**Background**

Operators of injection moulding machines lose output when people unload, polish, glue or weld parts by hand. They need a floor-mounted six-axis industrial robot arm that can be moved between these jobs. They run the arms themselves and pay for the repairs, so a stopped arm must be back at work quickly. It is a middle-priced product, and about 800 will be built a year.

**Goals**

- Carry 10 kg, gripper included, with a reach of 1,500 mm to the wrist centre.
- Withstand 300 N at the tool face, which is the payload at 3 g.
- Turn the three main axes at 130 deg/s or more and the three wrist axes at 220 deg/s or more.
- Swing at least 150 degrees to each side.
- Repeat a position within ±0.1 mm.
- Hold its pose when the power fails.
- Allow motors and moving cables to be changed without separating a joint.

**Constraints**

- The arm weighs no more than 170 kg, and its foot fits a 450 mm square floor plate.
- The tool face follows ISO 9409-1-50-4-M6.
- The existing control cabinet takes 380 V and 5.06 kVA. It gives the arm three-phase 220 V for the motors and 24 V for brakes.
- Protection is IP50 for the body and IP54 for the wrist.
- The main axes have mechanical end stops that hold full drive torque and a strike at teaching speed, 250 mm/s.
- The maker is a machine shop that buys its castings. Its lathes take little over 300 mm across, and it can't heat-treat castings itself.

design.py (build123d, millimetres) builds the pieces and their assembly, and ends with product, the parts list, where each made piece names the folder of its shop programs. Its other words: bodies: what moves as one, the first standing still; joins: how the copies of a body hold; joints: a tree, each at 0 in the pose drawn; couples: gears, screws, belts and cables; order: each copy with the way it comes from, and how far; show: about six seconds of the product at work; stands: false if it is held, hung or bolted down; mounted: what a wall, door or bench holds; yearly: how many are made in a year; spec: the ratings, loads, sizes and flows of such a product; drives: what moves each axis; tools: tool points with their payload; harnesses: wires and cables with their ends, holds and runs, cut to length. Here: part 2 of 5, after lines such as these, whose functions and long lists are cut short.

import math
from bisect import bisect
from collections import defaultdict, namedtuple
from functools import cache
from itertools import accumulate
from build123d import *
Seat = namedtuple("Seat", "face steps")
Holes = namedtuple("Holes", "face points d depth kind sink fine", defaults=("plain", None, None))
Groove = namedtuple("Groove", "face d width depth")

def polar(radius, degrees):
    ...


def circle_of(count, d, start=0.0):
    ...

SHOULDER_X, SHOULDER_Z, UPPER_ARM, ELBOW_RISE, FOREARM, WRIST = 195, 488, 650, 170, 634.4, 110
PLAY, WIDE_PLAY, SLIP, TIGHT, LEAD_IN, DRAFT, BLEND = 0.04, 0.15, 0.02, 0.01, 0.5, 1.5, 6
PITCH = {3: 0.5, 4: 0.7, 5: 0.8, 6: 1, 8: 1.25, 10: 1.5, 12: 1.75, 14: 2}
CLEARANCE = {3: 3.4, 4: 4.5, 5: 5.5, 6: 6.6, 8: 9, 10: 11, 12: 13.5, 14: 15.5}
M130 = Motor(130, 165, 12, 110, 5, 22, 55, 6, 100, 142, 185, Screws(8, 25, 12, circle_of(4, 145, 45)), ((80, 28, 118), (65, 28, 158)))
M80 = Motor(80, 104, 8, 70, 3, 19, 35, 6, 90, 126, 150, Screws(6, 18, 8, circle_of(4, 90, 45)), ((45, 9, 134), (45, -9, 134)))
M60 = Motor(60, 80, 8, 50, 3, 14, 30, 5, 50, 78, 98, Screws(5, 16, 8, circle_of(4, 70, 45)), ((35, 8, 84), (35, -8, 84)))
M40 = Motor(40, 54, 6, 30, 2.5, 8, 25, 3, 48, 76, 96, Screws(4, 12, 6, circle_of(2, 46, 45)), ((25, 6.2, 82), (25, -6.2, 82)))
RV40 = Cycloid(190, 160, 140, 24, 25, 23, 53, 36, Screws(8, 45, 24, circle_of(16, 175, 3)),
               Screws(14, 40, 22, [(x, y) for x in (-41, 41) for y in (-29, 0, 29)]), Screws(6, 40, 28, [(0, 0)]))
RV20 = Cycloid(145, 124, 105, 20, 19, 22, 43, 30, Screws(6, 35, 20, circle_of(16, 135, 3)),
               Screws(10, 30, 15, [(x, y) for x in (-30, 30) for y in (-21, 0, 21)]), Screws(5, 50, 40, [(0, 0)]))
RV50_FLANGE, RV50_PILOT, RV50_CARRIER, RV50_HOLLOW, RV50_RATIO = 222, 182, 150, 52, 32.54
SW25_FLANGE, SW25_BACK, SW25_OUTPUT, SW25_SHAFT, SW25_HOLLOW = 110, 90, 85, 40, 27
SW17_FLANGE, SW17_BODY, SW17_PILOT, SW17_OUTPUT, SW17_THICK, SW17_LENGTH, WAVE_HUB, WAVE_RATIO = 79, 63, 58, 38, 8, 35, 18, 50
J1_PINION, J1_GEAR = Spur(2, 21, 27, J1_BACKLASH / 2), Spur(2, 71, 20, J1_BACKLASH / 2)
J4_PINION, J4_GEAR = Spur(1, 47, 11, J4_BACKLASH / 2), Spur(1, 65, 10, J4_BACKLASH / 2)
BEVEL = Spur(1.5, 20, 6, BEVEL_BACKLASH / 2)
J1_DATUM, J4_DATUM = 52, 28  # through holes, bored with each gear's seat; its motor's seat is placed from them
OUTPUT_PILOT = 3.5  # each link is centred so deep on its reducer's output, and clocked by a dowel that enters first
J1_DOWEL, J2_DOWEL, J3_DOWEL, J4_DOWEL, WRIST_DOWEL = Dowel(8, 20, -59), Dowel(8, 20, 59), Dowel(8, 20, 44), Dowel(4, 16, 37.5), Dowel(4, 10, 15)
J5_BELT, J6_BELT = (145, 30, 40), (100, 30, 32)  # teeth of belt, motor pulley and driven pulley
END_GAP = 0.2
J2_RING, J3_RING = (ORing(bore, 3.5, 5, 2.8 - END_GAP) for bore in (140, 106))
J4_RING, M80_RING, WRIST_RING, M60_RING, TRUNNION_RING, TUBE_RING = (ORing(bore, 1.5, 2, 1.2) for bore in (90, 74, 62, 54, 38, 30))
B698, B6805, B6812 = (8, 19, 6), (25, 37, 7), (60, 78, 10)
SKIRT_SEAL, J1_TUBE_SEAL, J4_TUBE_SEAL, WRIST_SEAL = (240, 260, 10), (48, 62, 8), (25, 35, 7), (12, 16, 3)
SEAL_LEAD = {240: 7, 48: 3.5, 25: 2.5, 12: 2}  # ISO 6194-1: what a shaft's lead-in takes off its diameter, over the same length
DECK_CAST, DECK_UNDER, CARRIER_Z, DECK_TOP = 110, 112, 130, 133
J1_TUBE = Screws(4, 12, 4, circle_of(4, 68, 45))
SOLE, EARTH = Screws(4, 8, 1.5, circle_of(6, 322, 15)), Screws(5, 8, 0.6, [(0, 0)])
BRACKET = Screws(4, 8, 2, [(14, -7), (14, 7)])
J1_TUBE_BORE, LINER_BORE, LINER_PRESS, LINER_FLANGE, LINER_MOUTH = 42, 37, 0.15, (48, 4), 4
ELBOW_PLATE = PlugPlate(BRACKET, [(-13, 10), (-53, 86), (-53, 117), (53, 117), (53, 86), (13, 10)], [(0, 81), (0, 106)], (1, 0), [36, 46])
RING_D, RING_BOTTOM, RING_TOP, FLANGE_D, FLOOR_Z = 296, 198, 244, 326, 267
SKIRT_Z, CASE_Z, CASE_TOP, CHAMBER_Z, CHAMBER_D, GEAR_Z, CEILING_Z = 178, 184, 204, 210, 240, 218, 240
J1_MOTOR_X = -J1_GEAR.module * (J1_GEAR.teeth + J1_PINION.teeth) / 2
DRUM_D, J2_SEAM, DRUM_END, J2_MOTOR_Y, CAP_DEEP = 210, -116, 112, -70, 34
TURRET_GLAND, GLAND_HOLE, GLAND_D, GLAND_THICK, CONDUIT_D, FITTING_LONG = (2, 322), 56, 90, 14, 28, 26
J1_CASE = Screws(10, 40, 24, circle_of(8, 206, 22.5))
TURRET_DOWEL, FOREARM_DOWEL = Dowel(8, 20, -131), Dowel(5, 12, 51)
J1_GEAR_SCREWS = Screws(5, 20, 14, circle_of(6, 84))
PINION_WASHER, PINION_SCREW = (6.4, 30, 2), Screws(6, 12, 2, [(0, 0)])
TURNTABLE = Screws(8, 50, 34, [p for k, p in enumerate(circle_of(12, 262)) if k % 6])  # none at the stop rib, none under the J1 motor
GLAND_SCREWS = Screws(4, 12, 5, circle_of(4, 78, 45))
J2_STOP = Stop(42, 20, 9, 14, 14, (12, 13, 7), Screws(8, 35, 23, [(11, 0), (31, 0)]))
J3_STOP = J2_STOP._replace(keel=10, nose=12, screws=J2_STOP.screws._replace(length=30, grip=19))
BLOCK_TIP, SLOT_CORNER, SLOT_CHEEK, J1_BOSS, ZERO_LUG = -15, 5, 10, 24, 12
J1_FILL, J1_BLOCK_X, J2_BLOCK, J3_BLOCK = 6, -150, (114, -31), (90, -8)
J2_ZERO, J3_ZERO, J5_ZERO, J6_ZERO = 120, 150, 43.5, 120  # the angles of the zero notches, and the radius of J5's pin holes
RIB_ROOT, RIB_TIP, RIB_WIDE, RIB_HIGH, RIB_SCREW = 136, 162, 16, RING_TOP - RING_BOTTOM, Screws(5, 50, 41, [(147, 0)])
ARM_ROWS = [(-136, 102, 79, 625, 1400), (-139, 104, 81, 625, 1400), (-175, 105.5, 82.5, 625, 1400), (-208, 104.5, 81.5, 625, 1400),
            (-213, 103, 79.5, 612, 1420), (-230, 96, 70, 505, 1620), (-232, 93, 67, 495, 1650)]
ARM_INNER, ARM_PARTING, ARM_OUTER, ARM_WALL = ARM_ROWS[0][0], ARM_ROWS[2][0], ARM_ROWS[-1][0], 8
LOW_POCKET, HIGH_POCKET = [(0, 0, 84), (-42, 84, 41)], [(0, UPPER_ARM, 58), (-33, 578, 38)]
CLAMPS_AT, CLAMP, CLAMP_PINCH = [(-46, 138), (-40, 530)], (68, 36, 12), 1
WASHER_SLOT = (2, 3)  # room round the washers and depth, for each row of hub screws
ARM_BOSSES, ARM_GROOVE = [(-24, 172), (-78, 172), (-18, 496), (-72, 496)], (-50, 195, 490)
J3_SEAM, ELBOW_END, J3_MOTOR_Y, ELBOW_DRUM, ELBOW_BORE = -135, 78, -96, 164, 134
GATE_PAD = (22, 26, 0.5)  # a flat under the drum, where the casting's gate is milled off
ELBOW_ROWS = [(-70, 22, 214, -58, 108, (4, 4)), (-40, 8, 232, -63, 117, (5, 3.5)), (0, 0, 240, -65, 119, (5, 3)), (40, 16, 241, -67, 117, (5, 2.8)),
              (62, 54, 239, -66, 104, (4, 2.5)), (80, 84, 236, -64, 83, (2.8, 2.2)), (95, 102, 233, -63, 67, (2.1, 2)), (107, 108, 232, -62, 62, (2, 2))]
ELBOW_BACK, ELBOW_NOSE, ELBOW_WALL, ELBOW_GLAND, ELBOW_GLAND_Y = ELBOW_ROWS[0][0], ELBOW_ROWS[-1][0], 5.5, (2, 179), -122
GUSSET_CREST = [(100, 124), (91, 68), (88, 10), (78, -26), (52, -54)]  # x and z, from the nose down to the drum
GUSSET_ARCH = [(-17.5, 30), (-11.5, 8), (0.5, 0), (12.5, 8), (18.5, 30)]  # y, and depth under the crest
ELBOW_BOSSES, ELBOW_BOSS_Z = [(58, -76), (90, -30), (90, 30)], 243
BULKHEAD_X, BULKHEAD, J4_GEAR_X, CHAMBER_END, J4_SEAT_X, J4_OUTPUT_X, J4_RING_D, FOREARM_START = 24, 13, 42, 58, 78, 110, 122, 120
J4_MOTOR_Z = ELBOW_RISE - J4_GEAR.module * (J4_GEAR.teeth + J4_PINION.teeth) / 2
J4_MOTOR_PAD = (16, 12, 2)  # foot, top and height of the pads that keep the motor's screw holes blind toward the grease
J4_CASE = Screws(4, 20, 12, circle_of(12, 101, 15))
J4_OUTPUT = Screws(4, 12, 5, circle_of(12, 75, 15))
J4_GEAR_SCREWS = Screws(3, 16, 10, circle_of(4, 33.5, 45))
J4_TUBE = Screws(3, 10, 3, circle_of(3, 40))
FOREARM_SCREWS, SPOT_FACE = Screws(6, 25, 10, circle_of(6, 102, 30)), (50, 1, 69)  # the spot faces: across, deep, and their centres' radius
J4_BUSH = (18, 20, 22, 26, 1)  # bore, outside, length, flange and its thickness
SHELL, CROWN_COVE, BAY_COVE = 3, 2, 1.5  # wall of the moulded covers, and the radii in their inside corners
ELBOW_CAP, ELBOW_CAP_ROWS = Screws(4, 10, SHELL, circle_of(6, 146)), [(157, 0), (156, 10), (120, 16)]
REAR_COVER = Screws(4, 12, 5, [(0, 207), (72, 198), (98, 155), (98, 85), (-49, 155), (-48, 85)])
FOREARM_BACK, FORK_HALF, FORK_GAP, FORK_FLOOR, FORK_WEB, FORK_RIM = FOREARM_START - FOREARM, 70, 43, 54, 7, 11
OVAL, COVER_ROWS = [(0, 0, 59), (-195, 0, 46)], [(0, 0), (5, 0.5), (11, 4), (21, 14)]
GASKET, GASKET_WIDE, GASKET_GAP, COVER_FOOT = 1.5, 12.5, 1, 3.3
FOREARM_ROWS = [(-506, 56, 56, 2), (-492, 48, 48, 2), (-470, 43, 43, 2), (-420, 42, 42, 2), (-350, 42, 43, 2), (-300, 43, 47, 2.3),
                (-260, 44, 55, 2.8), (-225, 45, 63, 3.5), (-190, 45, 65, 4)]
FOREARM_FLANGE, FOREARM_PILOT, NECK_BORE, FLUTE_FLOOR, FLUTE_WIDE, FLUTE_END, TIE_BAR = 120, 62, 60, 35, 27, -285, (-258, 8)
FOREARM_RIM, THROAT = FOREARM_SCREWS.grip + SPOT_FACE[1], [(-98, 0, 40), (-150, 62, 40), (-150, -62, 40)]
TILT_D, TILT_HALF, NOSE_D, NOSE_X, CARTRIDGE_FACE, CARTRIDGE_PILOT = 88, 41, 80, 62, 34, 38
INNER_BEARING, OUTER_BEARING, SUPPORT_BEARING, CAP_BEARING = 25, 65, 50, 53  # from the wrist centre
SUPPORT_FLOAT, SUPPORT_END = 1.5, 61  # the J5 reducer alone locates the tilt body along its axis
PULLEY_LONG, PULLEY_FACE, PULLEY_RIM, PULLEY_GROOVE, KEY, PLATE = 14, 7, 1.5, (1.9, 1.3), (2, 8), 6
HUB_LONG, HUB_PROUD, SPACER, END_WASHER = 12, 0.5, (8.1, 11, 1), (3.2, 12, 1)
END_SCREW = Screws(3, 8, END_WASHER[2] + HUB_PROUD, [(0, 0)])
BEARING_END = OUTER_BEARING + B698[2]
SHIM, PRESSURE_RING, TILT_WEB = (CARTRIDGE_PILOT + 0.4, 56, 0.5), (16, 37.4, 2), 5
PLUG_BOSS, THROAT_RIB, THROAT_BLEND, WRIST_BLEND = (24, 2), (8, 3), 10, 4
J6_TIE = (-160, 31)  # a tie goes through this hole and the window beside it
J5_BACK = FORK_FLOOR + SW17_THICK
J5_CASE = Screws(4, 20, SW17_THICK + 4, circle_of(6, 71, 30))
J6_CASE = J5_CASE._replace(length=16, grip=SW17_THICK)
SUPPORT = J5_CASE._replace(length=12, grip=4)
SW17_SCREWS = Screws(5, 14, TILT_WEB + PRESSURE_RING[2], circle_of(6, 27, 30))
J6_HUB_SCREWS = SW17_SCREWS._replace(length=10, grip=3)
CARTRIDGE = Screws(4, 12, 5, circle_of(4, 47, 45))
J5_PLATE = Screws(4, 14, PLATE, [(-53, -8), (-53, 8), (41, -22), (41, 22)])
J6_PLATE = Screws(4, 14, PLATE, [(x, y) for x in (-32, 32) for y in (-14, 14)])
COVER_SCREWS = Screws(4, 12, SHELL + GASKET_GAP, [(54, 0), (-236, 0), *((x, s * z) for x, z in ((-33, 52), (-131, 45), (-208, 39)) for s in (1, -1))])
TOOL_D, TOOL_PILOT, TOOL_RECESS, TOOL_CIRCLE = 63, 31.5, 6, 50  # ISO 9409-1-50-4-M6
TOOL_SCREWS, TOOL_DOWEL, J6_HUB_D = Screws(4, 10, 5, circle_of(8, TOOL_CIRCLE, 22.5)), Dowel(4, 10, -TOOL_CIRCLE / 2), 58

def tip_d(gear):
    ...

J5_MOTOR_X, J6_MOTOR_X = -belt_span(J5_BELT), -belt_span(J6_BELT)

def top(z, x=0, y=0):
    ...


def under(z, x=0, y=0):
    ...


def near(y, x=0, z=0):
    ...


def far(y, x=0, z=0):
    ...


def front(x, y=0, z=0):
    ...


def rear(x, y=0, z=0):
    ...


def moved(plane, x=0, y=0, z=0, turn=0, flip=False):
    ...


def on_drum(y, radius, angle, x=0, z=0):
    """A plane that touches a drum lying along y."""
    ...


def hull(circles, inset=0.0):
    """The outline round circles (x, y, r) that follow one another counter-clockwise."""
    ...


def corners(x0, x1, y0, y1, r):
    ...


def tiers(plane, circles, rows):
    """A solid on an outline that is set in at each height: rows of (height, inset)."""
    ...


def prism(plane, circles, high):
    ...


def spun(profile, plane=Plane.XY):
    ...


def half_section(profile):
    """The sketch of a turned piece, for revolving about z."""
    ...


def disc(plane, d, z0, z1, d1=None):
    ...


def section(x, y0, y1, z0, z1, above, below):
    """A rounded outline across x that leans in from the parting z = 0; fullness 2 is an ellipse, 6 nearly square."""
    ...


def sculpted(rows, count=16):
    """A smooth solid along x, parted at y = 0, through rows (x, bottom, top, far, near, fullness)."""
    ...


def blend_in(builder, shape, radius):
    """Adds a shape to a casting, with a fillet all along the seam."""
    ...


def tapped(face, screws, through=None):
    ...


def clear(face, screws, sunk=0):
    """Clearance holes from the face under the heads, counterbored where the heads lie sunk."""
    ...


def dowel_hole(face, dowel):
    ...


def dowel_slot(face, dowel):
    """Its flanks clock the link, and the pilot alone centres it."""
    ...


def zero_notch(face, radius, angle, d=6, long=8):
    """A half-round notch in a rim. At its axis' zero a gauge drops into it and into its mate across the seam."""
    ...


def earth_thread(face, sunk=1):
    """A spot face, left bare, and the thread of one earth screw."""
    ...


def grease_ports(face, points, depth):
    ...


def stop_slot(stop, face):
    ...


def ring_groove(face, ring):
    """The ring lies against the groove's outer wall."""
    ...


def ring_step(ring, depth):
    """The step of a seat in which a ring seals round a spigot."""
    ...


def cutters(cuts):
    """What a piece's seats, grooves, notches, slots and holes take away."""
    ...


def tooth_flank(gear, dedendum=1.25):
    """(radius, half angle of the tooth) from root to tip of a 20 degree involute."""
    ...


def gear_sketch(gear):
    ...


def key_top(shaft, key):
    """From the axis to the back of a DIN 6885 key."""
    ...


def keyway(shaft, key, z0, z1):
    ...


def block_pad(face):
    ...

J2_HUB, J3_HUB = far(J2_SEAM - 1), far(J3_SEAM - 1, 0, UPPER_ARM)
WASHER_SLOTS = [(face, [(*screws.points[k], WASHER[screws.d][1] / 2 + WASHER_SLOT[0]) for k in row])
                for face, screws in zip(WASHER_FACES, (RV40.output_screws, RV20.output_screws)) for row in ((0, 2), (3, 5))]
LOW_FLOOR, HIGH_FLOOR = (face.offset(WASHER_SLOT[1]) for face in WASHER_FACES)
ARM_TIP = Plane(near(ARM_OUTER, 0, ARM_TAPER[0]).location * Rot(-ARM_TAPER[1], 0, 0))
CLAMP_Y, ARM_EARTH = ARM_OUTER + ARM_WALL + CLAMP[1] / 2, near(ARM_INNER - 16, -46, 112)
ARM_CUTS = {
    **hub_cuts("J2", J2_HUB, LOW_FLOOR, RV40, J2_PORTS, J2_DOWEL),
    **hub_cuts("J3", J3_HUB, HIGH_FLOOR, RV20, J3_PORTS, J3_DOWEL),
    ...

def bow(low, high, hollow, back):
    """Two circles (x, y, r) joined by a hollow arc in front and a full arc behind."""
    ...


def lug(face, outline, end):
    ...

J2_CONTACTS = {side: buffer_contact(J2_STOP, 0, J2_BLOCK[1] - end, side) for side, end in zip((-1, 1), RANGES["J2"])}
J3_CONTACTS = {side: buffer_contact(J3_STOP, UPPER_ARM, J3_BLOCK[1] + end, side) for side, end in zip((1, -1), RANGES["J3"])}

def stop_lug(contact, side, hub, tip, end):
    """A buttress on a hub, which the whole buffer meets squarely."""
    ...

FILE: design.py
@cache
def arm_body():
    x, start, end = ARM_GROOVE
    with BuildPart() as body:
        loft([near(y) * Face(bow((0, 0, low), (0, UPPER_ARM, high), hollow, back)) for y, low, high, hollow, back in ARM_ROWS], ruled=True)
        split(bisect_by=ARM_TIP, keep=Keep.BOTTOM)
        add(spun([(0, ARM_PARTING - 25), (DRUM_D - 4, ARM_PARTING - 25), (DRUM_D + 2.5, ARM_PARTING), (DRUM_D, J2_SEAM - 1), (0, J2_SEAM - 1)], moved(far(0), turn=-90)))
        add([stop_lug(contact, side, DRUM_D / 2, J2_BLOCK[0] + J2_STOP.high, J2_SEAM - 2) for side, contact in J2_CONTACTS.items()])
        add(stop_lug(J3_CONTACTS[-1], -1, ELBOW_DRUM / 2 - 4, J3_BLOCK[0] + J3_STOP.high, ARM_INNER - 1))
        add(lug(moved(far(0, 0, UPPER_ARM), turn=-J3_BLOCK[1]), corners(ELBOW_DRUM / 2 - 14, ELBOW_DRUM / 2 + 9, -8, 8, 4), J3_SEAM + BLOCK_TIP - 3))  # the pointer
        add([disc(near(ARM_OUTER, *at), 28, -1, 3, 22) for at in ARM_BOSSES])
        add(tiers(near(ARM_OUTER), [(x, start, 10), (x, end, 10.5)], [(-3, 7), (1, -2)]), mode=Mode.SUBTRACT)
        add(block_track(), mode=Mode.SUBTRACT)
    return body.part


def block_track(wall=0):
    """The trough round the upper hub in which the J3 stop block runs, up to its end."""
    tip, start, end = J3_BLOCK[0] + J3_STOP.high, moved(J3_HUB, turn=20), moved(J3_CONTACTS[1], y=2 * wall)
    inner, outer, deep = 2 * (tip - J3_STOP.buffer[1] - 2 - wall), 2 * (tip + 4 + wall), BLOCK_TIP - 1 - wall
    outline = Wire.make_polygon([start.from_local_coords((d / 2, 0, z)) for d, z in ((inner - 1, 1), (inner, deep), (outer, deep), (outer + 2, 1))])
    return Solid.revolve(Face(outline), 120, Axis(start.origin, start.z_dir)).split(Plane(end.origin, z_dir=-end.y_dir))


def saddle(at, side):
    """The cast half of a conduit clamp, with a lip against which the loose half is pushed."""
    (wide, high, thick), r, face = CLAMP, CONDUIT_D / 2, top(at[1], at[0], CLAMP_Y)
    with BuildPart() as rib:
        with BuildSketch(face):
            add(Face(hull(corners(-wide / 2, wide / 2, -high / 2 - 4, 0, 1))))
        extrude(amount=thick / 2, both=True)
        with BuildSketch(face.offset(side * thick / 2)):
            add(Face(hull(corners(-r - 7, r + 7, -high / 2 - 4, 7, 2))))
        extrude(amount=side * 4)
        add(prism(face.offset(-thick), [(0, 0, r), (0, high, r)], 2 * thick), mode=Mode.SUBTRACT)
    return rib.part


@cache
def arm_room():
    """Both pockets, and the cable way between them."""
    ceiling, floor = ARM_OUTER + ARM_WALL, ARM_INNER - 6
    with BuildPart() as room:
        rows = [(floor, 80, 65, 630), (floor - 4, 84, 69, 630), (-208, 84, 69, 630), (ceiling, 68, 53, 520)]
        loft([near(y) * Face(bow((-31, 100, low), (-29, 560, high), hollow, 1400)) for y, low, high, hollow in rows], ruled=True)
        split(bisect_by=ARM_TIP.offset(-ARM_WALL), keep=Keep.BOTTOM)
        add(prism(LOW_FLOOR.offset(-ARM_WALL), corners(-130, -20, 10, 84, 5), ARM_WALL), mode=Mode.SUBTRACT)
        for face, unit in ((J2_HUB, RV40), (J3_HUB, RV20)):
            step, end = -unit.thick - unit.case_screws.d - 8, 1 - unit.face - unit.output_screws.grip
            land = [(unit.output, end - WASHER_SLOT[1]), (0, end - WASHER_SLOT[1])]  # level with the pocket's floor, under all washers and grease plugs
            add(spun([(0, 0), (unit.flange + 19, 0), (unit.flange + 19, step), (unit.pilot + 14, end), *land], moved(face, turn=0)), mode=Mode.SUBTRACT)
        add([block_track(6), saddle(CLAMPS_AT[0], 1), saddle(CLAMPS_AT[1], -1), disc(ARM_EARTH, 18, -11, 0, 14)], mode=Mode.SUBTRACT)
        for pocket, bottom in ((LOW_POCKET, LOW_FLOOR), (HIGH_POCKET, HIGH_FLOOR)):
            add(tiers(near(0), pocket, [(-bottom.origin.Y, 4), (3 - bottom.origin.Y, 1.5), (1 - ARM_OUTER, 0)]))
    return room.part


def make_upper_arm():
    with BuildPart() as arm:
        add(arm_body())
        add(arm_room(), mode=Mode.SUBTRACT)
        add([prism(face, slot, WASHER_SLOT[1]) for face, slot in WASHER_SLOTS], mode=Mode.SUBTRACT)
        add(cutters(ARM_CUTS), mode=Mode.SUBTRACT)
    return arm.part


# ================================================================ elbow
J3_FACE, J3_MOTOR_FACE, J3_BLOCK_FACE = near(J3_SEAM), moved(far(J3_MOTOR_Y), turn=-90), on_drum(J3_SEAM, *J3_BLOCK)
J4_AXIS, J4_MOTOR_FACE = front(0, 0, ELBOW_RISE), rear(BULKHEAD_X, 0, J4_MOTOR_Z)
ELBOW_GLAND_FACE, ELBOW_EARTHS = near(ELBOW_GLAND_Y, *ELBOW_GLAND), [rear(BULKHEAD_X - 3, y, 186) for y in (-42, -22)]
ELBOW_BRACKET_FACE, J4_BRACKET_FACE = (moved(rear(BULKHEAD_X, y, z), turn=180) for y, z in ((-52, 157), (15.5, ELBOW_RISE)))
ELBOW_PLATE_FACE, J3_BRACKET_FACE = moved(rear(ELBOW_ROWS[4][0], -91, 118), turn=180), moved(J3_MOTOR_FACE, M80.frame / 2 + 2)
ELBOW_CUTS = {
    "J3 reducer seat": Seat(J3_FACE, [(RV20.pilot, RV20.tail + END_GAP), (M80.pilot, J3_MOTOR_Y - J3_SEAM)]),
    "J3 reducer O-ring": ring_groove(J3_FACE.offset(-RV20.tail - END_GAP), J3_RING),
    "J3 reducer screws": tapped(J3_FACE, RV20.case_screws),
    "J3 motor lead-in": Seat(J3_MOTOR_FACE, [(M80.pilot, 1)]),
    "J3 motor O-ring": ring_groove(J3_MOTOR_FACE, M80_RING),
    "J3 motor screws": tapped(J3_MOTOR_FACE, M80.screws),
    "cap screws": tapped(far(ELBOW_END), ELBOW_CAP),
    "gland hole": Seat(ELBOW_GLAND_FACE, [(GLAND_HOLE, 20)]),
    "gland screws": tapped(ELBOW_GLAND_FACE, GLAND_SCREWS),
    "J4 reducer seat": Seat(J4_AXIS.offset(ELBOW_NOSE), [(SW25_FLANGE + 0.5, ELBOW_NOSE - J4_SEAT_X), ring_step(J4_RING, ELBOW_NOSE - J4_SEAT_X),
                                                         (SW25_BACK, ELBOW_NOSE - CHAMBER_END)]),
    "J4 reducer screws": tapped(J4_AXIS.offset(J4_SEAT_X), J4_CASE),
    "tube seal seat": Seat(J4_AXIS.offset(BULKHEAD_X + BULKHEAD), [J4_TUBE_SEAL[1:], (J4_DATUM, BULKHEAD)]),
    "J4 motor seat": Seat(J4_MOTOR_FACE, [(M60.pilot, BULKHEAD)]),
    "J4 motor O-ring": ring_groove(J4_MOTOR_FACE, M60_RING),
    "J4 motor screws": tapped(J4_MOTOR_FACE, M60.screws),
    "bracket screws": tapped(ELBOW_BRACKET_FACE, BRACKET),
    "J3 bracket screws": tapped(J3_BRACKET_FACE, BRACKET),
    "J4 bracket screws": tapped(J4_BRACKET_FACE, BRACKET),
    "plug plate screws": tapped(ELBOW_PLATE_FACE, ELBOW_PLATE.screws),
    **{f"earth screw {k}": earth_thread(face) for k, face in enumerate(ELBOW_EARTHS, 1)},
    "cover screws": tapped(rear(ELBOW_BACK), REAR_COVER),
    "stop block screws": tapped(J3_BLOCK_FACE.offset(-J3_STOP.keel), J3_STOP.screws),
    "J3 zero notch": zero_notch(J3_FACE, ELBOW_DRUM / 2 - 3, J3_ZERO),
    "J4 zero notch": zero_notch(J4_AXIS.offset(ELBOW_NOSE), J4_RING_D / 2, 0, 4, 6),
    "accessory threads": Holes(top(ELBOW_BOSS_Z), ELBOW_BOSSES, 6, 10, "tapped"),
}


def elbow_rim(x, inset):
    """The outline of the elbow's rear face, set in and laid at x."""
    _, bottom, high, far_side, near_side, full = ELBOW_ROWS[0]
    return Plane.XZ * section(x, bottom + 26 + inset, high - inset, far_side + inset, near_side - inset, *full)


def elbow_drum():
    return spun([(0, J3_SEAM), (ELBOW_DRUM - 7, J3_SEAM), (ELBOW_DRUM, 1), (ELBOW_DRUM - 7, ELBOW_END), (0, ELBOW_END)], moved(far(0), turn=90))


@cache
def elbow_body():
    with BuildPart() as body:
        add(sculpted(ELBOW_ROWS))
        blend_in(body, elbow_drum(), 8)
        blend_in(body, disc(ELBOW_GLAND_FACE, GLAND_D + 6, -40, 0, GLAND_D + 2), 3)
        for at in ELBOW_BOSSES:
            blend_in(body, disc(top(ELBOW_BOSS_Z, *at), 24, -45, 0, 20), BLEND)
        arches = [[Vector(x - drop, y, z) for y, drop in GUSSET_ARCH] for x, z in GUSSET_CREST]
        blend_in(body, Solid.make_loft([Wire([Edge.make_spline(arch), Edge.make_line(arch[-1], arch[0])]) for arch in arches]), BLEND)
        add(block_pad(J3_BLOCK_FACE))
        wide, long, proud = GATE_PAD
        add(tiers(top(-ELBOW_DRUM / 2), corners(-wide / 2, wide / 2, -1, long - 1, 1), [(-proud, 0), (3, -3)]))
    return body.part


@cache
def elbow_room():
    """The room for the J3 and J4 motors and their cables."""
    wall = ELBOW_WALL
    rows = [(x, low + wall * k, high - wall, a + wall, b - wall * k, n) for (x, low, high, a, b, n), k in zip(ELBOW_ROWS, (1.3, 1.1, 1, 1.3, 1.7))]
    with BuildPart() as room:
        add(sculpted(rows, 10))
        split(bisect_by=front(ELBOW_BACK + 12))
        extrude(Face(elbow_rim(ELBOW_BACK, 14)), 20, dir=(1, 0, 0))
        add(prism(front(BULKHEAD_X), [(0, ELBOW_RISE, 54), (0, J4_MOTOR_Z, 44), (60, J4_MOTOR_Z, 44), (60, 230, 44), (-10, 230, 42)], 60), mode=Mode.SUBTRACT)
        add([disc(far(0), ELBOW_DRUM - 10, J3_SEAM, J3_MOTOR_Y), *(disc(face, 13, -4, 1) for face in ELBOW_EARTHS)], mode=Mode.SUBTRACT)
        add(spun([(0, J3_MOTOR_Y), (ELBOW_BORE + 14, J3_MOTOR_Y), (ELBOW_BORE + 17, 1), (ELBOW_BORE + 13, ELBOW_END - 22), (ELBOW_BORE, ELBOW_END - 14),
                  (ELBOW_BORE, ELBOW_END), (0, ELBOW_END)], moved(far(0), turn=90)))
    return room.part


def gear_chamber():
    """Room for the J4 spur gears, greased for life."""
    outline = [(4, ELBOW_RISE + 3, 51), (-27, ELBOW_RISE + 41, 20), (-17, ELBOW_RISE - 5, 30), (0, J4_MOTOR_Z, 38), (26, J4_MOTOR_Z - 8, 26)]
    foot, crown, high = J4_MOTOR_PAD
    with BuildPart() as room:
        add(prism(front(BULKHEAD_X + BULKHEAD), outline, CHAMBER_END - BULKHEAD_X - BULKHEAD))
        add([disc(front(BULKHEAD_X + BULKHEAD, y, J4_MOTOR_Z + z), foot, 0, high, crown) for y, z in M60.screws.points], mode=Mode.SUBTRACT)
    return room.part


def make_elbow_housing():
    with BuildPart() as elbow:
        add(elbow_body())
        add([elbow_room(), gear_chamber(), stop_slot(J3_STOP, J3_BLOCK_FACE)], mode=Mode.SUBTRACT)
        add(cutters(ELBOW_CUTS), mode=Mode.SUBTRACT)
    return elbow.part


def screw_bays(points, spine, r, z0, z1):
    """Round each screw of a moulded cover a bay that opens outward, away from the cover's spine on the x axis."""
    bays = []
    for x, y in points:
        out = Vector(x - min(max(x, spine), 0), y).normalized() * 12
        bays.append(tiers(Plane.XY, [(x, y, r), (x + out.X, y + out.Y, r)], [(z0, 0), (z1, (z0 - z1) * math.tan(math.radians(DRAFT)))]))
    return bays


def moulded_room(hollow, screws, spine):
    """The inside of a cover, rounded where walls, crown and screw bays meet."""
    with BuildPart() as room:
        add(hollow)
        fillet([edge for edge in room.edges() if edge.bounding_box().size.Z < 0.01 and edge.center().Z > 1], CROWN_COVE)
        add(screw_bays(screws.points, spine, CLEARANCE[screws.d] + SHELL - 0.5, 0, 25), mode=Mode.SUBTRACT)
        fillet([edge for edge in room.edges(Select.NEW) if edge.center().Z > 0.1], BAY_COVE)
    return room.part


def moulded_cover(skin, room, screws, spine):
    with BuildPart() as cover:
        add(skin)
        add([room, *screw_bays(screws.points, spine, CLEARANCE[screws.d], SHELL, 25)], mode=Mode.SUBTRACT)
        with Locations(*screws.points):
            Hole(CLEARANCE[screws.d] / 2)
    return cover.part


def elbow_cap_room():
    rows = [(d - 2 * side, z - drop) for (d, z), side, drop in zip(ELBOW_CAP_ROWS, (SHELL, SHELL, 0.5), (0, 2.2, SHELL))]
    return moulded_room(spun([(0, 0), *rows, (0, rows[-1][1])]), ELBOW_CAP, 0)


def make_elbow_cap():
    return moulded_cover(spun([(0, 0), *ELBOW_CAP_ROWS, (0, ELBOW_CAP_ROWS[-1][1])]), elbow_cap_room(), ELBOW_CAP, 0)


REAR_COVER_CUTS = {"screw holes": clear(rear(-REAR_COVER.grip), REAR_COVER, 12)}


def rear_cover_body():
    return Solid.make_loft([elbow_rim(x, inset) for x, inset in ((0, 1), (-4, 1.5), (-12, 9), (-17, 16), (-18, 22))], ruled=True)


def rear_cover_room():
    return Solid.make_loft([elbow_rim(x, inset) for x, inset in ((0, 14), (-10, 16), (-13, 22))], ruled=True)


def make_rear_cover():
    with BuildPart() as cover:
        add(rear_cover_body())
        add(rear_cover_room(), mode=Mode.SUBTRACT)
        add(cutters(REAR_COVER_CUTS), mode=Mode.SUBTRACT)
    return cover.part


# ================================================================ forearm
J5_PLATE_FACE, J6_PLATE_FACE, FOREARM_EARTH = far(FORK_FLOOR, J5_MOTOR_X), near(-FORK_FLOOR, J6_MOTOR_X), near(-FORK_FLOOR, -148, -30)
FOREARM_CUTS = {
    "pilot": Seat(rear(FOREARM_BACK), [(FOREARM_PILOT, 4)]),
    "flange screws": clear(rear(FOREARM_BACK), FOREARM_SCREWS),
    "dowel": dowel_slot(moved(rear(FOREARM_BACK), turn=180), FOREARM_DOWEL),
    "reducer seat": Seat(far(FORK_FLOOR), [(SW17_BODY, FORK_FLOOR - FORK_GAP)]),
    "support seat": Seat(near(-FORK_FLOOR), [(SW17_BODY, FORK_FLOOR - FORK_GAP)]),
    "reducer screws": tapped(far(FORK_FLOOR), J5_CASE, FORK_FLOOR - FORK_GAP),
    "support screws": tapped(near(-FORK_FLOOR), SUPPORT, FORK_FLOOR - FORK_GAP),
    "J5 plate screws": tapped(J5_PLATE_FACE, J5_PLATE, FORK_WEB),
    "J6 plate screws": tapped(J6_PLATE_FACE, J6_PLATE, FORK_WEB),
    "far cover screws": tapped(far(FORK_HALF), COVER_SCREWS),
    "near cover screws": tapped(near(-FORK_HALF), COVER_SCREWS),
    "earth screw": tapped(FOREARM_EARTH, EARTH, FORK_WEB),
    "tie hole": Holes(near(-FORK_FLOOR), [J6_TIE], 5, FORK_WEB, "through"),
    "zero pin hole": Holes(near(-FORK_FLOOR), [(J5_ZERO, 0)], 4, FORK_FLOOR - FORK_GAP + 1, "reamed"),
}


def flute(angle, high=34):
    """One of six hollows between the neck's ribs; each ends at a flange screw."""
    flange, r, flare = FOREARM_BACK + FOREARM_RIM, FLUTE_WIDE / 2, math.tan(math.radians(30))
    rows = [(0, r - 5, flange + 8, FLUTE_END - 12),
            *((1.5 + z, r + z * flare, flange + cove, FLUTE_END + 1.5 * z) for z, cove in ((0, 3.5), (2.5, 1), (6.5, 0), (high, 0)))]
    outlines = []
    for z, half, start, end in rows:
        a, b = Vector(end - 2 * half, -half, z), Vector(end - 2 * half, half, z)
        nose = Edge.make_spline([a, Vector(end, 0, z), b], [Vector(3 * half, 0, 0), Vector(-3 * half, 0, 0)], parameters=[0, 1, 2], scale=False)
        with BuildLine(mode=Mode.PRIVATE) as root:
            FilletPolyline(b, (start, half, z), (start, -half, z), a, radius=WRIST_BLEND)
        outlines.append(Wire([nose, *root.edges()]))
    return Rot(angle, 0, 0) * Pos(0, 0, FLUTE_FLOOR) * Solid.make_loft(outlines, ruled=True)


def throat():
    """The gap between the fork's cheeks, with a rib along the middle of its floor."""
    (wide, high), (x, _, r) = THROAT_RIB, THROAT[0]
    rib = tiers(near(0), [(x + high + 6, 0, r - 6), (x - 10, 0, r - 6)], [(-wide / 2 - 2, high + 1), (-wide / 2 + 1, 0), (wide / 2 - 1, 0), (wide / 2 + 2, high + 1)])
    with BuildPart() as gap:
        add(Solid.make_box(190, 2 * FORK_GAP, 150, top(-75, -115, -FORK_GAP)))
        add(prism(near(FORK_GAP + 1), THROAT, 2 * FORK_GAP + 2), mode=Mode.SUBTRACT)
        fillet([edge for edge in gap.edges(Select.NEW) if abs(edge.center().Y) > wide], THROAT_BLEND)
        add(rib, mode=Mode.SUBTRACT)
    return gap.part


def spot_faces():
    """Flat seats for the washers of the flange screws."""
    d, deep, radius = SPOT_FACE
    return [disc(front(FOREARM_BACK + FOREARM_SCREWS.grip, *at), d, 0, deep + 1) for at in circle_of(6, 2 * radius, 30)]


def belt_recess(side, floor=FORK_FLOOR):
    return tiers(side(0), OVAL, [(floor, FORK_RIM + 1), (FORK_HALF + 4, FORK_RIM)])


@cache
def forearm_body():
    with BuildPart() as body:
        add(sculpted([(x, -high, high, -wide, wide, (n, n)) for x, high, wide, n in FOREARM_ROWS], 24))
        add(spun([(0, 0), (FOREARM_FLANGE, 0), (FOREARM_FLANGE, FOREARM_RIM, 2), (0, FOREARM_RIM)], front(FOREARM_BACK)))
        blend_in(body, tiers(near(0), OVAL, [(-FORK_HALF, 0), (4 - FORK_HALF, -1.5), (0.5, -3), (FORK_HALF - 4, -1.5), (FORK_HALF, 0)]), 10)
    return body.part


@cache
def forked_body():
    with BuildPart() as body:
        add(forearm_body())
        add(throat(), mode=Mode.SUBTRACT)
        fillet(body.edges(Select.NEW), WRIST_BLEND)
    return body.part


@cache
def forearm_room():
    """The cable way up the neck and the room for both wrist motors, with their windows."""
    inner, r = FORK_FLOOR - FORK_WEB, NECK_BORE / 2
    with BuildPart() as room:
        add(tiers(near(0), OVAL, [(-inner, 7), (3 - inner, 4), (inner - 3, 4), (inner, 7)]))
        add(prism(near(inner + 1), [(x - 7, z, radius) for x, z, radius in (THROAT[0], THROAT[1], (-300, 62, 40), (-300, -62, 40), THROAT[2])], 2 * inner + 2), mode=Mode.INTERSECT)
        rows = [(FOREARM_BACK, r - 2, r - 2, 2), (-470, r, r, 2), (-330, r, r, 2), (FLUTE_END, r, r + 1, 2), (-252, 37, 44, 2.6), (-215, 38, 45, 3.2)]
        add(sculpted([(x, -high, high, -wide, wide, (n, n)) for x, high, wide, n in rows], 24))
        add(prism(far(inner - 4, J5_MOTOR_X), corners(-44, 33, -32, 32, 6), FORK_WEB + 4))
        add(prism(near(4 - inner, J6_MOTOR_X), corners(-23, 23, -23, 38, 5), FORK_WEB + 4))
        add(prism(near(4 - inner), corners(-228, -150, -27, 27, 24), FORK_WEB + 4))
    return room.part

def tie_bar():
    """A bridge cast into the neck for the cable tie."""
    side = near(TIE_BAR[1] + 3, TIE_BAR[0])
    return prism(side, corners(-14, 14, -41, 4, 3), 6).cut(prism(side, corners(-7, 7, -24, -4, 4), 6))


def make_forearm():
    with BuildPart() as forearm:
        add(forked_body())
        for k in range(6):
            add(flute(60 * k), mode=Mode.SUBTRACT)
        add([belt_recess(near), belt_recess(far)], mode=Mode.SUBTRACT)
        add(forearm_room(), mode=Mode.SUBTRACT)
        add(tie_bar())
        add([*spot_faces(), *cutters(FOREARM_CUTS)], mode=Mode.SUBTRACT)
    return forearm.part


def belt_cover_room():
    rows = [(z - drop, inset + side) for (z, inset), side, drop in zip(COVER_ROWS, (SHELL, 2.9, 2.4, 1.2), (0, 1, 1.8, SHELL))]
    return moulded_room(tiers(Plane.XY, OVAL, rows), COVER_SCREWS, OVAL[1][0])


def make_belt_cover():
    """A foot under each screw stands on the fork, and sets how far the gasket is squeezed."""
    with BuildPart() as skin:
        add(screw_bays(COVER_SCREWS.points, OVAL[1][0], COVER_FOOT, -GASKET_GAP, 0))
        extrude(Face(hull(OVAL, 0.5)), GASKET_GAP, dir=(0, 0, -1), mode=Mode.INTERSECT)
        add(tiers(Plane.XY, OVAL, COVER_ROWS))
    return moulded_cover(skin.part, belt_cover_room(), COVER_SCREWS, OVAL[1][0])


def make_cover_gasket():
    """It runs inside the screws."""
    with BuildPart() as gasket:
        with BuildSketch():
            add(Face(hull(OVAL), [hull(OVAL, GASKET_WIDE)]))
            add([bay.faces().sort_by(Axis.Z)[0] for bay in screw_bays(COVER_SCREWS.points, OVAL[1][0], COVER_FOOT + 0.2, 0, GASKET)], mode=Mode.SUBTRACT)
        extrude(amount=GASKET)
    return gasket.part


J5_OUTPUT_Y = J5_BACK - SW17_LENGTH
TILT_SCREW_FACE, PLUG_FACES = near(J5_OUTPUT_Y - TILT_WEB), [face.offset(TILT_D / 2 + PLUG_BOSS[1]) for face in (under(0), top(0))]
TILT_CUTS = {
    "cross bore": Seat(near(-TILT_HALF), [(SW17_PILOT, TILT_HALF - CARTRIDGE_FACE), ring_step(TRUNNION_RING, TILT_HALF - CARTRIDGE_FACE),
                                          (CARTRIDGE_PILOT, TILT_HALF + TILT_SCREW_FACE.origin.Y)]),
    "trunnion screws": tapped(near(-CARTRIDGE_FACE), CARTRIDGE),
    "J5 output seat": Seat(far(TILT_HALF), [(SW17_BODY + 1, TILT_HALF - J5_OUTPUT_Y - OUTPUT_PILOT), (SW17_OUTPUT, TILT_HALF - J5_OUTPUT_Y)]),
    "J5 output screws": clear(far(J5_OUTPUT_Y), SW17_SCREWS._replace(grip=TILT_WEB)),
    "J5 dowel": dowel_hole(far(J5_OUTPUT_Y), WRIST_DOWEL),
    "J5 zero pin hole": Holes(near(-TILT_HALF), [(J5_ZERO, 0)], 4, 7, "reamed"),
    "J6 zero notch": zero_notch(front(NOSE_X), NOSE_D / 2, J6_ZERO, 4, 6),
    **{name: grease_ports(face, [(0, 0)], 12) for name, face in zip(("grease drain", "grease port"), PLUG_FACES)},
    "nose bore": Seat(front(NOSE_X), [(SW17_PILOT, NOSE_X - CARTRIDGE_FACE), (CARTRIDGE_PILOT, NOSE_X - 6)]),
    "cartridge screws": tapped(front(CARTRIDGE_FACE), CARTRIDGE),
    "J6 reducer O-ring": ring_groove(front(NOSE_X), WRIST_RING),
    "J6 reducer screws": tapped(front(NOSE_X), J6_CASE),
}


@cache
def tilt_blank():
    with BuildPart() as body:
        add(spun([(0, -TILT_HALF), (TILT_D - 2, -TILT_HALF, 2), (TILT_D, 0), (TILT_D - 2, TILT_HALF, 2), (0, TILT_HALF)], moved(far(0), turn=180)))
        with BuildSketch(front(0)):
            Circle(NOSE_D / 2)
        extrude(amount=NOSE_X)
        fillet(body.edges(Select.NEW).sort_by(SortBy.LENGTH)[-4:], WRIST_BLEND)
    return body.part


def plug_bosses():
    d, high = PLUG_BOSS
    return [disc(face, d + 3, -high - 3, 0, d) for face in PLUG_FACES]


def bevel_chamber():
    """The cored room for the bevels and their grease."""
    d, low, high = TILT_D - 14, 14 - CARTRIDGE_FACE, TILT_SCREW_FACE.origin.Y - 3
    return spun([(0, low), (d, low, 4), (d, high, 4), (0, high)], far(0)).split(front(CARTRIDGE_FACE - 14), Keep.BOTTOM)


def make_tilt_body():
    with BuildPart() as body:
        add([tilt_blank(), *plug_bosses()])
        add(bevel_chamber(), mode=Mode.SUBTRACT)
        add(cutters(TILT_CUTS), mode=Mode.SUBTRACT)
    return body.part


# ================================================================ turned pieces
# Profiles are (diameter, z, chamfer): out along the lower face, up the outside, and down the bore.
def seal_track(seal, end, way=1):
    """The cone that leads a seal's lip onto its shaft, which ends at z = end."""
    d, lead = seal[0], SEAL_LEAD[seal[0]]
    return [(d, end - way * lead), (d - lead, end)][::way]


TURNTABLE_PROFILE = [(RV50_FLANGE + 2, SKIRT_Z, LEAD_IN), *seal_track(SKIRT_SEAL, SKIRT_Z, -1), (SKIRT_SEAL[0], RING_BOTTOM), (RING_D, RING_BOTTOM, 1), (RING_D, RING_TOP, LEAD_IN),
                     (CHAMBER_D, RING_TOP, 1), (CHAMBER_D, CHAMBER_Z), (RV50_PILOT, CHAMBER_Z, LEAD_IN), (RV50_PILOT, CASE_Z, 1), (RV50_FLANGE + 2, CASE_Z)]
TURNTABLE_CUTS = {
    "case screws": tapped(under(CASE_Z), J1_CASE),
    "turret screws": clear(under(RING_TOP - TURNTABLE.grip), TURNTABLE, RING_TOP - TURNTABLE.grip - RING_BOTTOM),
    "dowel": dowel_hole(top(RING_TOP), TURRET_DOWEL),
    "room for the pinion's screw": Seat(top(CHAMBER_Z, J1_MOTOR_X), [(PINION_WASHER[1] + 6, CHAMBER_Z - CASE_TOP)]),
    "clamping holes": Holes(under(RING_BOTTOM), circle_of(4, 270, 45), 9, RING_TOP - RING_BOTTOM, "through"),
}
RIB = [(RIB_ROOT, 0, RIB_WIDE / 2), *corners(0, RIB_TIP, -RIB_WIDE / 2, RIB_WIDE / 2, 2)[1:3]]  # let in, as the ring with a cast rib is too large for the lathe
RIB_CUTS = {"screw": clear(under(RIB_HIGH - RIB_SCREW.grip), RIB_SCREW, RIB_HIGH - RIB_SCREW.grip),
            "zero notch": zero_notch(under(0), RIB_TIP, 0, long=ZERO_LUG)}


def turned_piece(profile, cuts=None):
    with BuildPart() as piece:
        revolve(half_section(profile))
        if cuts:
            add(cutters(cuts), mode=Mode.SUBTRACT)
    return piece.part


def toothed_piece(gear, profile, cuts, motor=None):
    """A spur gear with its teeth at the foot of the blank; a motor's pinion has a keyway."""
    with BuildPart() as piece:
        revolve(half_section([(d + 0.02 * (d == tip_d(gear)), *rest) for d, *rest in profile]))
        extrude(gear_sketch(gear), max(p[1] for p in profile), dir=(0, 0, 1), mode=Mode.INTERSECT)
        if motor:
            add(keyway(motor.shaft, motor.key, 0, motor.reach), mode=Mode.SUBTRACT)
        add(cutters(cuts), mode=Mode.SUBTRACT)
    return piece.part


def set_screw_hole(hub, bore, z, d):
    return {"set screw": Holes(far(hub / 2, 0, z), [(0, 0)], d, (hub - bore) / 2 + 3 * PITCH[d], "tapped")}


def make_turntable():
    """Iron, as its ground skirt is the track of the J1 seal, which runs at 0.35 m/s at most."""
    with BuildPart() as ring:
        revolve(half_section(TURNTABLE_PROFILE))
        with BuildSketch(top(RING_BOTTOM)):
            add(Face(hull(RIB)))
        extrude(amount=RIB_HIGH, mode=Mode.SUBTRACT)
        add(cutters(TURNTABLE_CUTS), mode=Mode.SUBTRACT)
    return ring.part


def make_stop_rib():
    """It meets the J1 stop block, and the flanks of its slot take the blow."""
    with BuildPart() as rib:
        with BuildSketch():
            add(Face(hull(RIB, PLAY)))
        extrude(amount=RIB_HIGH)
        add(cutters(RIB_CUTS), mode=Mode.SUBTRACT)
    return rib.part


J1_JOURNAL = CEILING_Z - GEAR_Z
J1_GEAR_PROFILE = [(60, 0, LEAD_IN), (tip_d(J1_GEAR), 0, 1), (tip_d(J1_GEAR), J1_GEAR.width, 1), (65, J1_GEAR.width), (65, J1_JOURNAL), (B6812[0] + TIGHT, J1_JOURNAL),
                   (B6812[0] + TIGHT, J1_JOURNAL + B6812[2], LEAD_IN), (RV50_HOLLOW, J1_JOURNAL + B6812[2], LEAD_IN), (RV50_HOLLOW, 4), (60, 4)]
J1_GEAR_CUTS = {"screws": clear(top(J1_GEAR_SCREWS.grip), J1_GEAR_SCREWS, J1_GEAR.width - J1_GEAR_SCREWS.grip)}
J4_GEAR_PROFILE = [(SW25_HOLLOW, 0, 0.3), (tip_d(J4_GEAR), 0, LEAD_IN), (tip_d(J4_GEAR), J4_GEAR.width, LEAD_IN), (48, J4_GEAR.width), (48, J4_GEAR.width + 4, LEAD_IN),
                   (SW25_SHAFT, J4_GEAR.width + 4, LEAD_IN), (SW25_SHAFT, J4_GEAR.width), (SW25_HOLLOW, J4_GEAR.width)]
J4_GEAR_CUTS = {"screws": clear(under(0), J4_GEAR_SCREWS)}


def pinion_profile(gear, motor, hub, length):
    return [(motor.shaft, 0, LEAD_IN), (tip_d(gear), 0, gear.module / 2), (tip_d(gear), gear.width, gear.module / 2), (hub, gear.width),
            (hub, length, LEAD_IN), (motor.shaft, length, LEAD_IN)]


J1_PINION_PROFILE, J1_PINION_CUTS = pinion_profile(J1_PINION, M130, 34, 41), set_screw_hole(34, M130.shaft, 34, 5)
J4_PINION_PROFILE, J4_PINION_CUTS = pinion_profile(J4_PINION, M60, 24, 20), set_screw_hole(24, M60.shaft, 16, 3)


def make_j1_centre_gear():
    return toothed_piece(J1_GEAR, J1_GEAR_PROFILE, J1_GEAR_CUTS)


def make_j1_pinion():
    return toothed_piece(J1_PINION, J1_PINION_PROFILE, J1_PINION_CUTS, M130)


def make_j4_gear():
    return toothed_piece(J4_GEAR, J4_GEAR_PROFILE, J4_GEAR_CUTS)


def make_j4_pinion():
    return toothed_piece(J4_PINION, J4_PINION_PROFILE, J4_PINION_CUTS, M60)


J1_TUBE_LONG, J4_TUBE_LONG = FLOOR_Z + 3 - DECK_UNDER, FOREARM_START + 5 - BULKHEAD_X
J1_TUBE_PROFILE = [(J1_TUBE_BORE, -J1_TUBE.grip, LEAD_IN), (80, -J1_TUBE.grip, LEAD_IN), (80, 0), (50 - PLAY, 0), (50 - PLAY, 16), (J1_TUBE_SEAL[0], 18),
                   *seal_track(J1_TUBE_SEAL, J1_TUBE_LONG), (J1_TUBE_BORE, J1_TUBE_LONG, LEAD_IN)]
LINER_LONG = (J1_TUBE_LONG + J1_TUBE.grip) / 2 - END_GAP
LINER_PROFILE = [(LINER_BORE, -LINER_LONG, LEAD_IN), (J1_TUBE_BORE + LINER_PRESS, -LINER_LONG, 1), (J1_TUBE_BORE + LINER_PRESS, 0), (LINER_FLANGE[0], 0),
                 (*LINER_FLANGE, LEAD_IN), (LINER_BORE, LINER_FLANGE[1])]
J1_TUBE_CUTS = {"screws": clear(under(-J1_TUBE.grip), J1_TUBE)}
J4_TUBE_PROFILE = [(J4_BUSH[1], -J4_TUBE.grip, LEAD_IN), (48, -J4_TUBE.grip, LEAD_IN), (48, 0), (J4_TUBE_SEAL[0], 0), *seal_track(J4_TUBE_SEAL, J4_TUBE_LONG),
                   (J4_BUSH[1], J4_TUBE_LONG, LEAD_IN)]
J4_TUBE_CUTS = {"screws": clear(under(-J4_TUBE.grip), J4_TUBE)}


def make_j1_cable_tube():
    return turned_piece(J1_TUBE_PROFILE, J1_TUBE_CUTS)


def make_j1_tube_liner():
    """One from each end lines the whole tube, and its bell mouth covers the steel rim."""
    with BuildPart() as liner:
        revolve(half_section(LINER_PROFILE))
        fillet(liner.faces().sort_by(Axis.Z)[-1].inner_wires()[0].edges(), LINER_MOUTH)
    return liner.part


def make_j4_cable_tube():
    return turned_piece(J4_TUBE_PROFILE, J4_TUBE_CUTS)


J4_HUB_THICK = FOREARM_START - J4_OUTPUT_X
J4_HUB_PROFILE = [(SW25_OUTPUT, -6, LEAD_IN), (SW25_OUTPUT + 8, -6, LEAD_IN), (SW25_OUTPUT + 8, -2), (J4_RING_D, -2, LEAD_IN),
                  (J4_RING_D, J4_HUB_THICK, LEAD_IN), (FOREARM_PILOT - PLAY, J4_HUB_THICK),
                  (FOREARM_PILOT - PLAY, J4_HUB_THICK + 3, LEAD_IN), (25.1, J4_HUB_THICK + 3, LEAD_IN), (25.1, 0), (SW25_OUTPUT, 0)]
J4_HUB_CUTS = {
    "output screws": clear(top(J4_OUTPUT.grip), J4_OUTPUT, J4_HUB_THICK - J4_OUTPUT.grip),
    "forearm screws": tapped(top(J4_HUB_THICK), FOREARM_SCREWS, J4_HUB_THICK + 2),
    "dowel": dowel_hole(top(J4_HUB_THICK), FOREARM_DOWEL),
    "output dowel": dowel_slot(top(J4_HUB_THICK), J4_DOWEL)._replace(depth=J4_HUB_THICK + 0.5),
    "tube screws": tapped(top(J4_HUB_THICK + 3), J4_TUBE),
    "tube O-ring": ring_groove(top(J4_HUB_THICK + 3), TUBE_RING),
    "output O-ring": ring_groove(under(0), TUBE_RING),
    "zero notch": zero_notch(under(-2), J4_RING_D / 2, 0, 4, 6),
}


def make_j4_hub():
    return turned_piece(J4_HUB_PROFILE, J4_HUB_CUTS)


GLAND_THREAD = (32, 1.5)  # M32 x 1.5, EN 60423
GLAND_PROFILE = [(GLAND_THREAD[0], -3, LEAD_IN), (GLAND_HOLE - 0.3, -3, LEAD_IN), (GLAND_HOLE - 0.3, 0), (GLAND_D, 0), (GLAND_D, GLAND_SCREWS.grip, 1),
                 (67, GLAND_SCREWS.grip), (62, GLAND_THICK, 1.5), (GLAND_THREAD[0], GLAND_THICK, LEAD_IN)]
GLAND_CUTS = {"screws": clear(top(GLAND_SCREWS.grip), GLAND_SCREWS)}


def make_gland_plate():
    return turned_piece(GLAND_PROFILE, GLAND_CUTS)


def bearing_bores(inner):
    """Seats for two 698 bearings and the seal between them, from the outer end inward; the land leaves the shaft its end play."""
    d, land, seal = B698[1] - TIGHT, inner + B698[2], seal_floor(inner)
    return [(d, BEARING_END, 0.3), (d, OUTER_BEARING - PLAY), (14, OUTER_BEARING - PLAY), (14, seal), (WRIST_SEAL[1], seal), (WRIST_SEAL[1], land, 0.3), (d, land)]


def seal_floor(inner):
    return inner + B698[2] + WRIST_SEAL[2] + 0.5


CARTRIDGE_SEAT, CARTRIDGE_HEADS = CARTRIDGE_FACE + SHIM[2], CARTRIDGE_FACE + CARTRIDGE.grip
CARTRIDGE_PROFILE = [(B698[1] - TIGHT, INNER_BEARING, 0.3), (CARTRIDGE_PILOT - PLAY, INNER_BEARING, LEAD_IN), (CARTRIDGE_PILOT - PLAY, CARTRIDGE_SEAT), (SHIM[1], CARTRIDGE_SEAT),
                     (SHIM[1], CARTRIDGE_HEADS, LEAD_IN), (28.5, CARTRIDGE_HEADS), (28.5, SUPPORT_BEARING), (B6805[0] + TIGHT, SUPPORT_BEARING),
                     (B6805[0] + TIGHT, SUPPORT_BEARING + B6805[2]), (24.6, SUPPORT_BEARING + B6805[2] + 2), (24.6, BEARING_END, LEAD_IN), *bearing_bores(INNER_BEARING)]
CARTRIDGE_CUTS = {"screws": clear(top(CARTRIDGE_HEADS), CARTRIDGE)}
SUPPORT_PROFILE = [(B6805[1] + SLIP, 48, LEAD_IN), (SW17_BODY - PLAY, 48, LEAD_IN), (SW17_BODY - PLAY, FORK_FLOOR), (SW17_FLANGE, FORK_FLOOR),
                   (SW17_FLANGE, FORK_FLOOR + SUPPORT.grip, LEAD_IN), (46, FORK_FLOOR + SUPPORT.grip), (46, SUPPORT_END, LEAD_IN), (33, SUPPORT_END, LEAD_IN),
                   (33, SUPPORT_BEARING + B6805[2] + SUPPORT_FLOAT), (B6805[1] + SLIP, SUPPORT_BEARING + B6805[2] + SUPPORT_FLOAT)]  # the bearing finds its own place
SUPPORT_CUTS = {"screws": clear(top(FORK_FLOOR + SUPPORT.grip), SUPPORT)}
INPUT_CAP_PROFILE = [(B698[1] - TIGHT, CAP_BEARING, 0.3), (46 - PLAY, CAP_BEARING, LEAD_IN), (46 - PLAY, J5_BACK), (SW17_FLANGE, J5_BACK), (SW17_FLANGE, J5_BACK + 4, LEAD_IN),
                     (62, J5_BACK + 4), (60, BEARING_END), *bearing_bores(CAP_BEARING)]
INPUT_CAP_CUTS = {"screws": clear(under(J5_BACK), SUPPORT), "room for the reducer's spigot": Groove(under(J5_BACK), 53, 6, 2.3),
                  "O-ring": ring_groove(under(J5_BACK), WRIST_RING)}


def make_bevel_cartridge():
    return turned_piece(CARTRIDGE_PROFILE, CARTRIDGE_CUTS)


def make_support_ring():
    return turned_piece(SUPPORT_PROFILE, SUPPORT_CUTS)


def make_j5_input_cap():
    return turned_piece(INPUT_CAP_PROFILE, INPUT_CAP_CUTS)


def shaft_ends(inner):
    stub = SPACER[2] + HUB_LONG - HUB_PROUD
    return under(inner - stub), top(BEARING_END + stub)


def shaft_profile(inner):
    """A wrist shaft: a journal at each end, and between the bearings the seal's track."""
    d, shoulder, (low, high) = B698[0] - SLIP, inner + B698[2], (end.origin.Z for end in shaft_ends(inner))
    return [(0, low), (d, low, LEAD_IN), (d, shoulder), (WRIST_SEAL[0], shoulder, LEAD_IN), *seal_track(WRIST_SEAL, OUTER_BEARING), (d, OUTER_BEARING),
            (d, high, LEAD_IN), (0, high)]


def shaft_cuts(inner):
    return {f"end screw {k}": tapped(end, END_SCREW) for k, end in enumerate(shaft_ends(inner), 1)}


def key_places(inner):
    return [end.offset(-HUB_LONG / 2).origin.Z for end in shaft_ends(inner)]


BEVEL_R, BEVEL_BACK = BEVEL.module * BEVEL.teeth / 2, INNER_BEARING - SPACER[2]
BEVEL_CONE, BEVEL_RISE = BEVEL_R * math.sqrt(2), BEVEL.module / math.sqrt(2)
BEVEL_TOE = 1 - BEVEL.width / BEVEL_CONE
BEVEL_TIP = (2 * (BEVEL_R + BEVEL_RISE), BEVEL_R - BEVEL_RISE)
BEVEL_PROFILE = [(B698[0], BEVEL_BACK - HUB_LONG, 0.3), (19, BEVEL_BACK - HUB_LONG), (BEVEL_TOE * BEVEL_TIP[0], BEVEL_TOE * BEVEL_TIP[1]), (*BEVEL_TIP, 0.4),
                 (2 * BEVEL_R - 7, BEVEL_R + 3.5), (18, BEVEL_R + 3.5), (18, BEVEL_BACK, LEAD_IN), (B698[0], BEVEL_BACK, 0.3)]
KEY_FLOOR = key_top(B698[0], KEY[0]) - KEY[0]


def key_seat(z):
    width, length = KEY
    return prism(front(KEY_FLOOR, 0, z), [(0, (width - length) / 2, width / 2), (0, (length - width) / 2, width / 2)], width)


def bevel_gap():
    """One flank of a tooth space on the back cone, from root to tip: (x, y, z), the apex at the origin."""
    teeth, points = BEVEL.teeth * math.sqrt(2), []
    for r, half in tooth_flank(BEVEL._replace(teeth=teeth)):
        out, side = polar(r, 180 / teeth - half)
        points.append(Vector(out / math.sqrt(2), side, 2 * BEVEL_R - out / math.sqrt(2)))
    return points


def make_mitre_gear():
    """Bought in lapped pairs. Its teeth stand a quarter pitch off the keyway, so that two like gears mesh."""
    flank = bevel_gap()
    other = [Vector(p.X, -p.Y, p.Z) for p in flank]
    lift = Vector(1, 0, -1)
    space = Face(Wire([*(Edge.make_spline(side[1:]) for side in (flank, other)), *Wire.make_polygon([flank[1], flank[0], other[0], other[1]], close=False).edges(),
                       *Wire.make_polygon([flank[-1], flank[-1] + lift, other[-1] + lift, other[-1]], close=False).edges()]))
    gap = Solid.make_loft([space.transform_geometry(Matrix([[k, 0, 0, 0], [0, k, 0, 0], [0, 0, k, 0]])).outer_wire() for k in (0.5, 1.1)], ruled=True)
    with BuildPart() as gear:
        revolve(half_section(BEVEL_PROFILE))
        with PolarLocations(0, BEVEL.teeth, 90 / BEVEL.teeth):
            add(gap, mode=Mode.SUBTRACT)
        add(keyway(B698[0], KEY[0], 0, BEVEL_BACK), mode=Mode.SUBTRACT)
    return gear.part


def wrist_shaft(inner):
    with BuildPart() as shaft:
        revolve(half_section(shaft_profile(inner)))
        add([*map(key_seat, key_places(inner)), *cutters(shaft_cuts(inner))], mode=Mode.SUBTRACT)
    return shaft.part


def make_bevel_shaft():
    return wrist_shaft(INNER_BEARING)


def make_j5_input_shaft():
    return wrist_shaft(CAP_BEARING)


# The hub takes the reducer's screws, and the flange covers their heads, so that its centring bore is whole
TOOL_THICK, J6_HUB_THICK = WRIST - NOSE_X - SW17_LENGTH, J6_HUB_SCREWS.grip
J6_HUB_PROFILE = [(SW17_OUTPUT, -OUTPUT_PILOT, LEAD_IN), (J6_HUB_D - PLAY, -OUTPUT_PILOT, LEAD_IN), (J6_HUB_D - PLAY, J6_HUB_THICK, LEAD_IN),
                  (14, J6_HUB_THICK, LEAD_IN), (14, 0), (SW17_OUTPUT, 0)]
J6_HUB_CUTS = {
    "output screws": clear(top(J6_HUB_THICK), J6_HUB_SCREWS),
    "output dowel": dowel_slot(top(J6_HUB_THICK), WRIST_DOWEL),
    "flange screws": tapped(top(J6_HUB_THICK), TOOL_SCREWS, J6_HUB_THICK + OUTPUT_PILOT),
    "flange dowel": dowel_hole(top(J6_HUB_THICK), TOOL_DOWEL)._replace(depth=J6_HUB_THICK + OUTPUT_PILOT + 0.5),
}
TOOL_PROFILE = [(J6_HUB_D, 0, LEAD_IN), (TOOL_D - 0.02, 0, LEAD_IN), (TOOL_D - 0.02, TOOL_THICK, 1), (TOOL_PILOT, TOOL_THICK, LEAD_IN),
                (TOOL_PILOT, TOOL_THICK - TOOL_RECESS), (37, TOOL_THICK - TOOL_RECESS), (37, J6_HUB_THICK), (J6_HUB_D, J6_HUB_THICK)]
TOOL_CUTS = {
    "hub screws": clear(top(J6_HUB_THICK + TOOL_SCREWS.grip), TOOL_SCREWS, TOOL_THICK - J6_HUB_THICK - TOOL_SCREWS.grip),
    "hub dowel": dowel_slot(top(TOOL_THICK), TOOL_DOWEL)._replace(depth=TOOL_THICK - J6_HUB_THICK + 0.5),
    "tool threads": Holes(top(TOOL_THICK), circle_of(4, TOOL_CIRCLE, 45), 6, TOOL_THICK - 0.5, "tapped"),
    "dowel hole": Holes(top(TOOL_THICK), [(TOOL_CIRCLE / 2, 0)], 6, 7, "reamed"),
    "zero notch": zero_notch(top(TOOL_THICK), TOOL_D / 2, J6_ZERO, 4, 6),
}


def make_j6_hub():
    return turned_piece(J6_HUB_PROFILE, J6_HUB_CUTS)


def make_tool_flange():
    return turned_piece(TOOL_PROFILE, TOOL_CUTS)


PULLEYS = {"J5 motor pulley": (J5_BELT[1], M60.shaft, M60.key, PULLEY_LONG), "J5 driven pulley": (J5_BELT[2], B698[0], KEY[0], HUB_LONG),
           "J6 motor pulley": (J6_BELT[1], M40.shaft, M40.key, PULLEY_LONG), "J6 driven pulley": (J6_BELT[2], B698[0], KEY[0], HUB_LONG)}  # teeth, bore, key, length
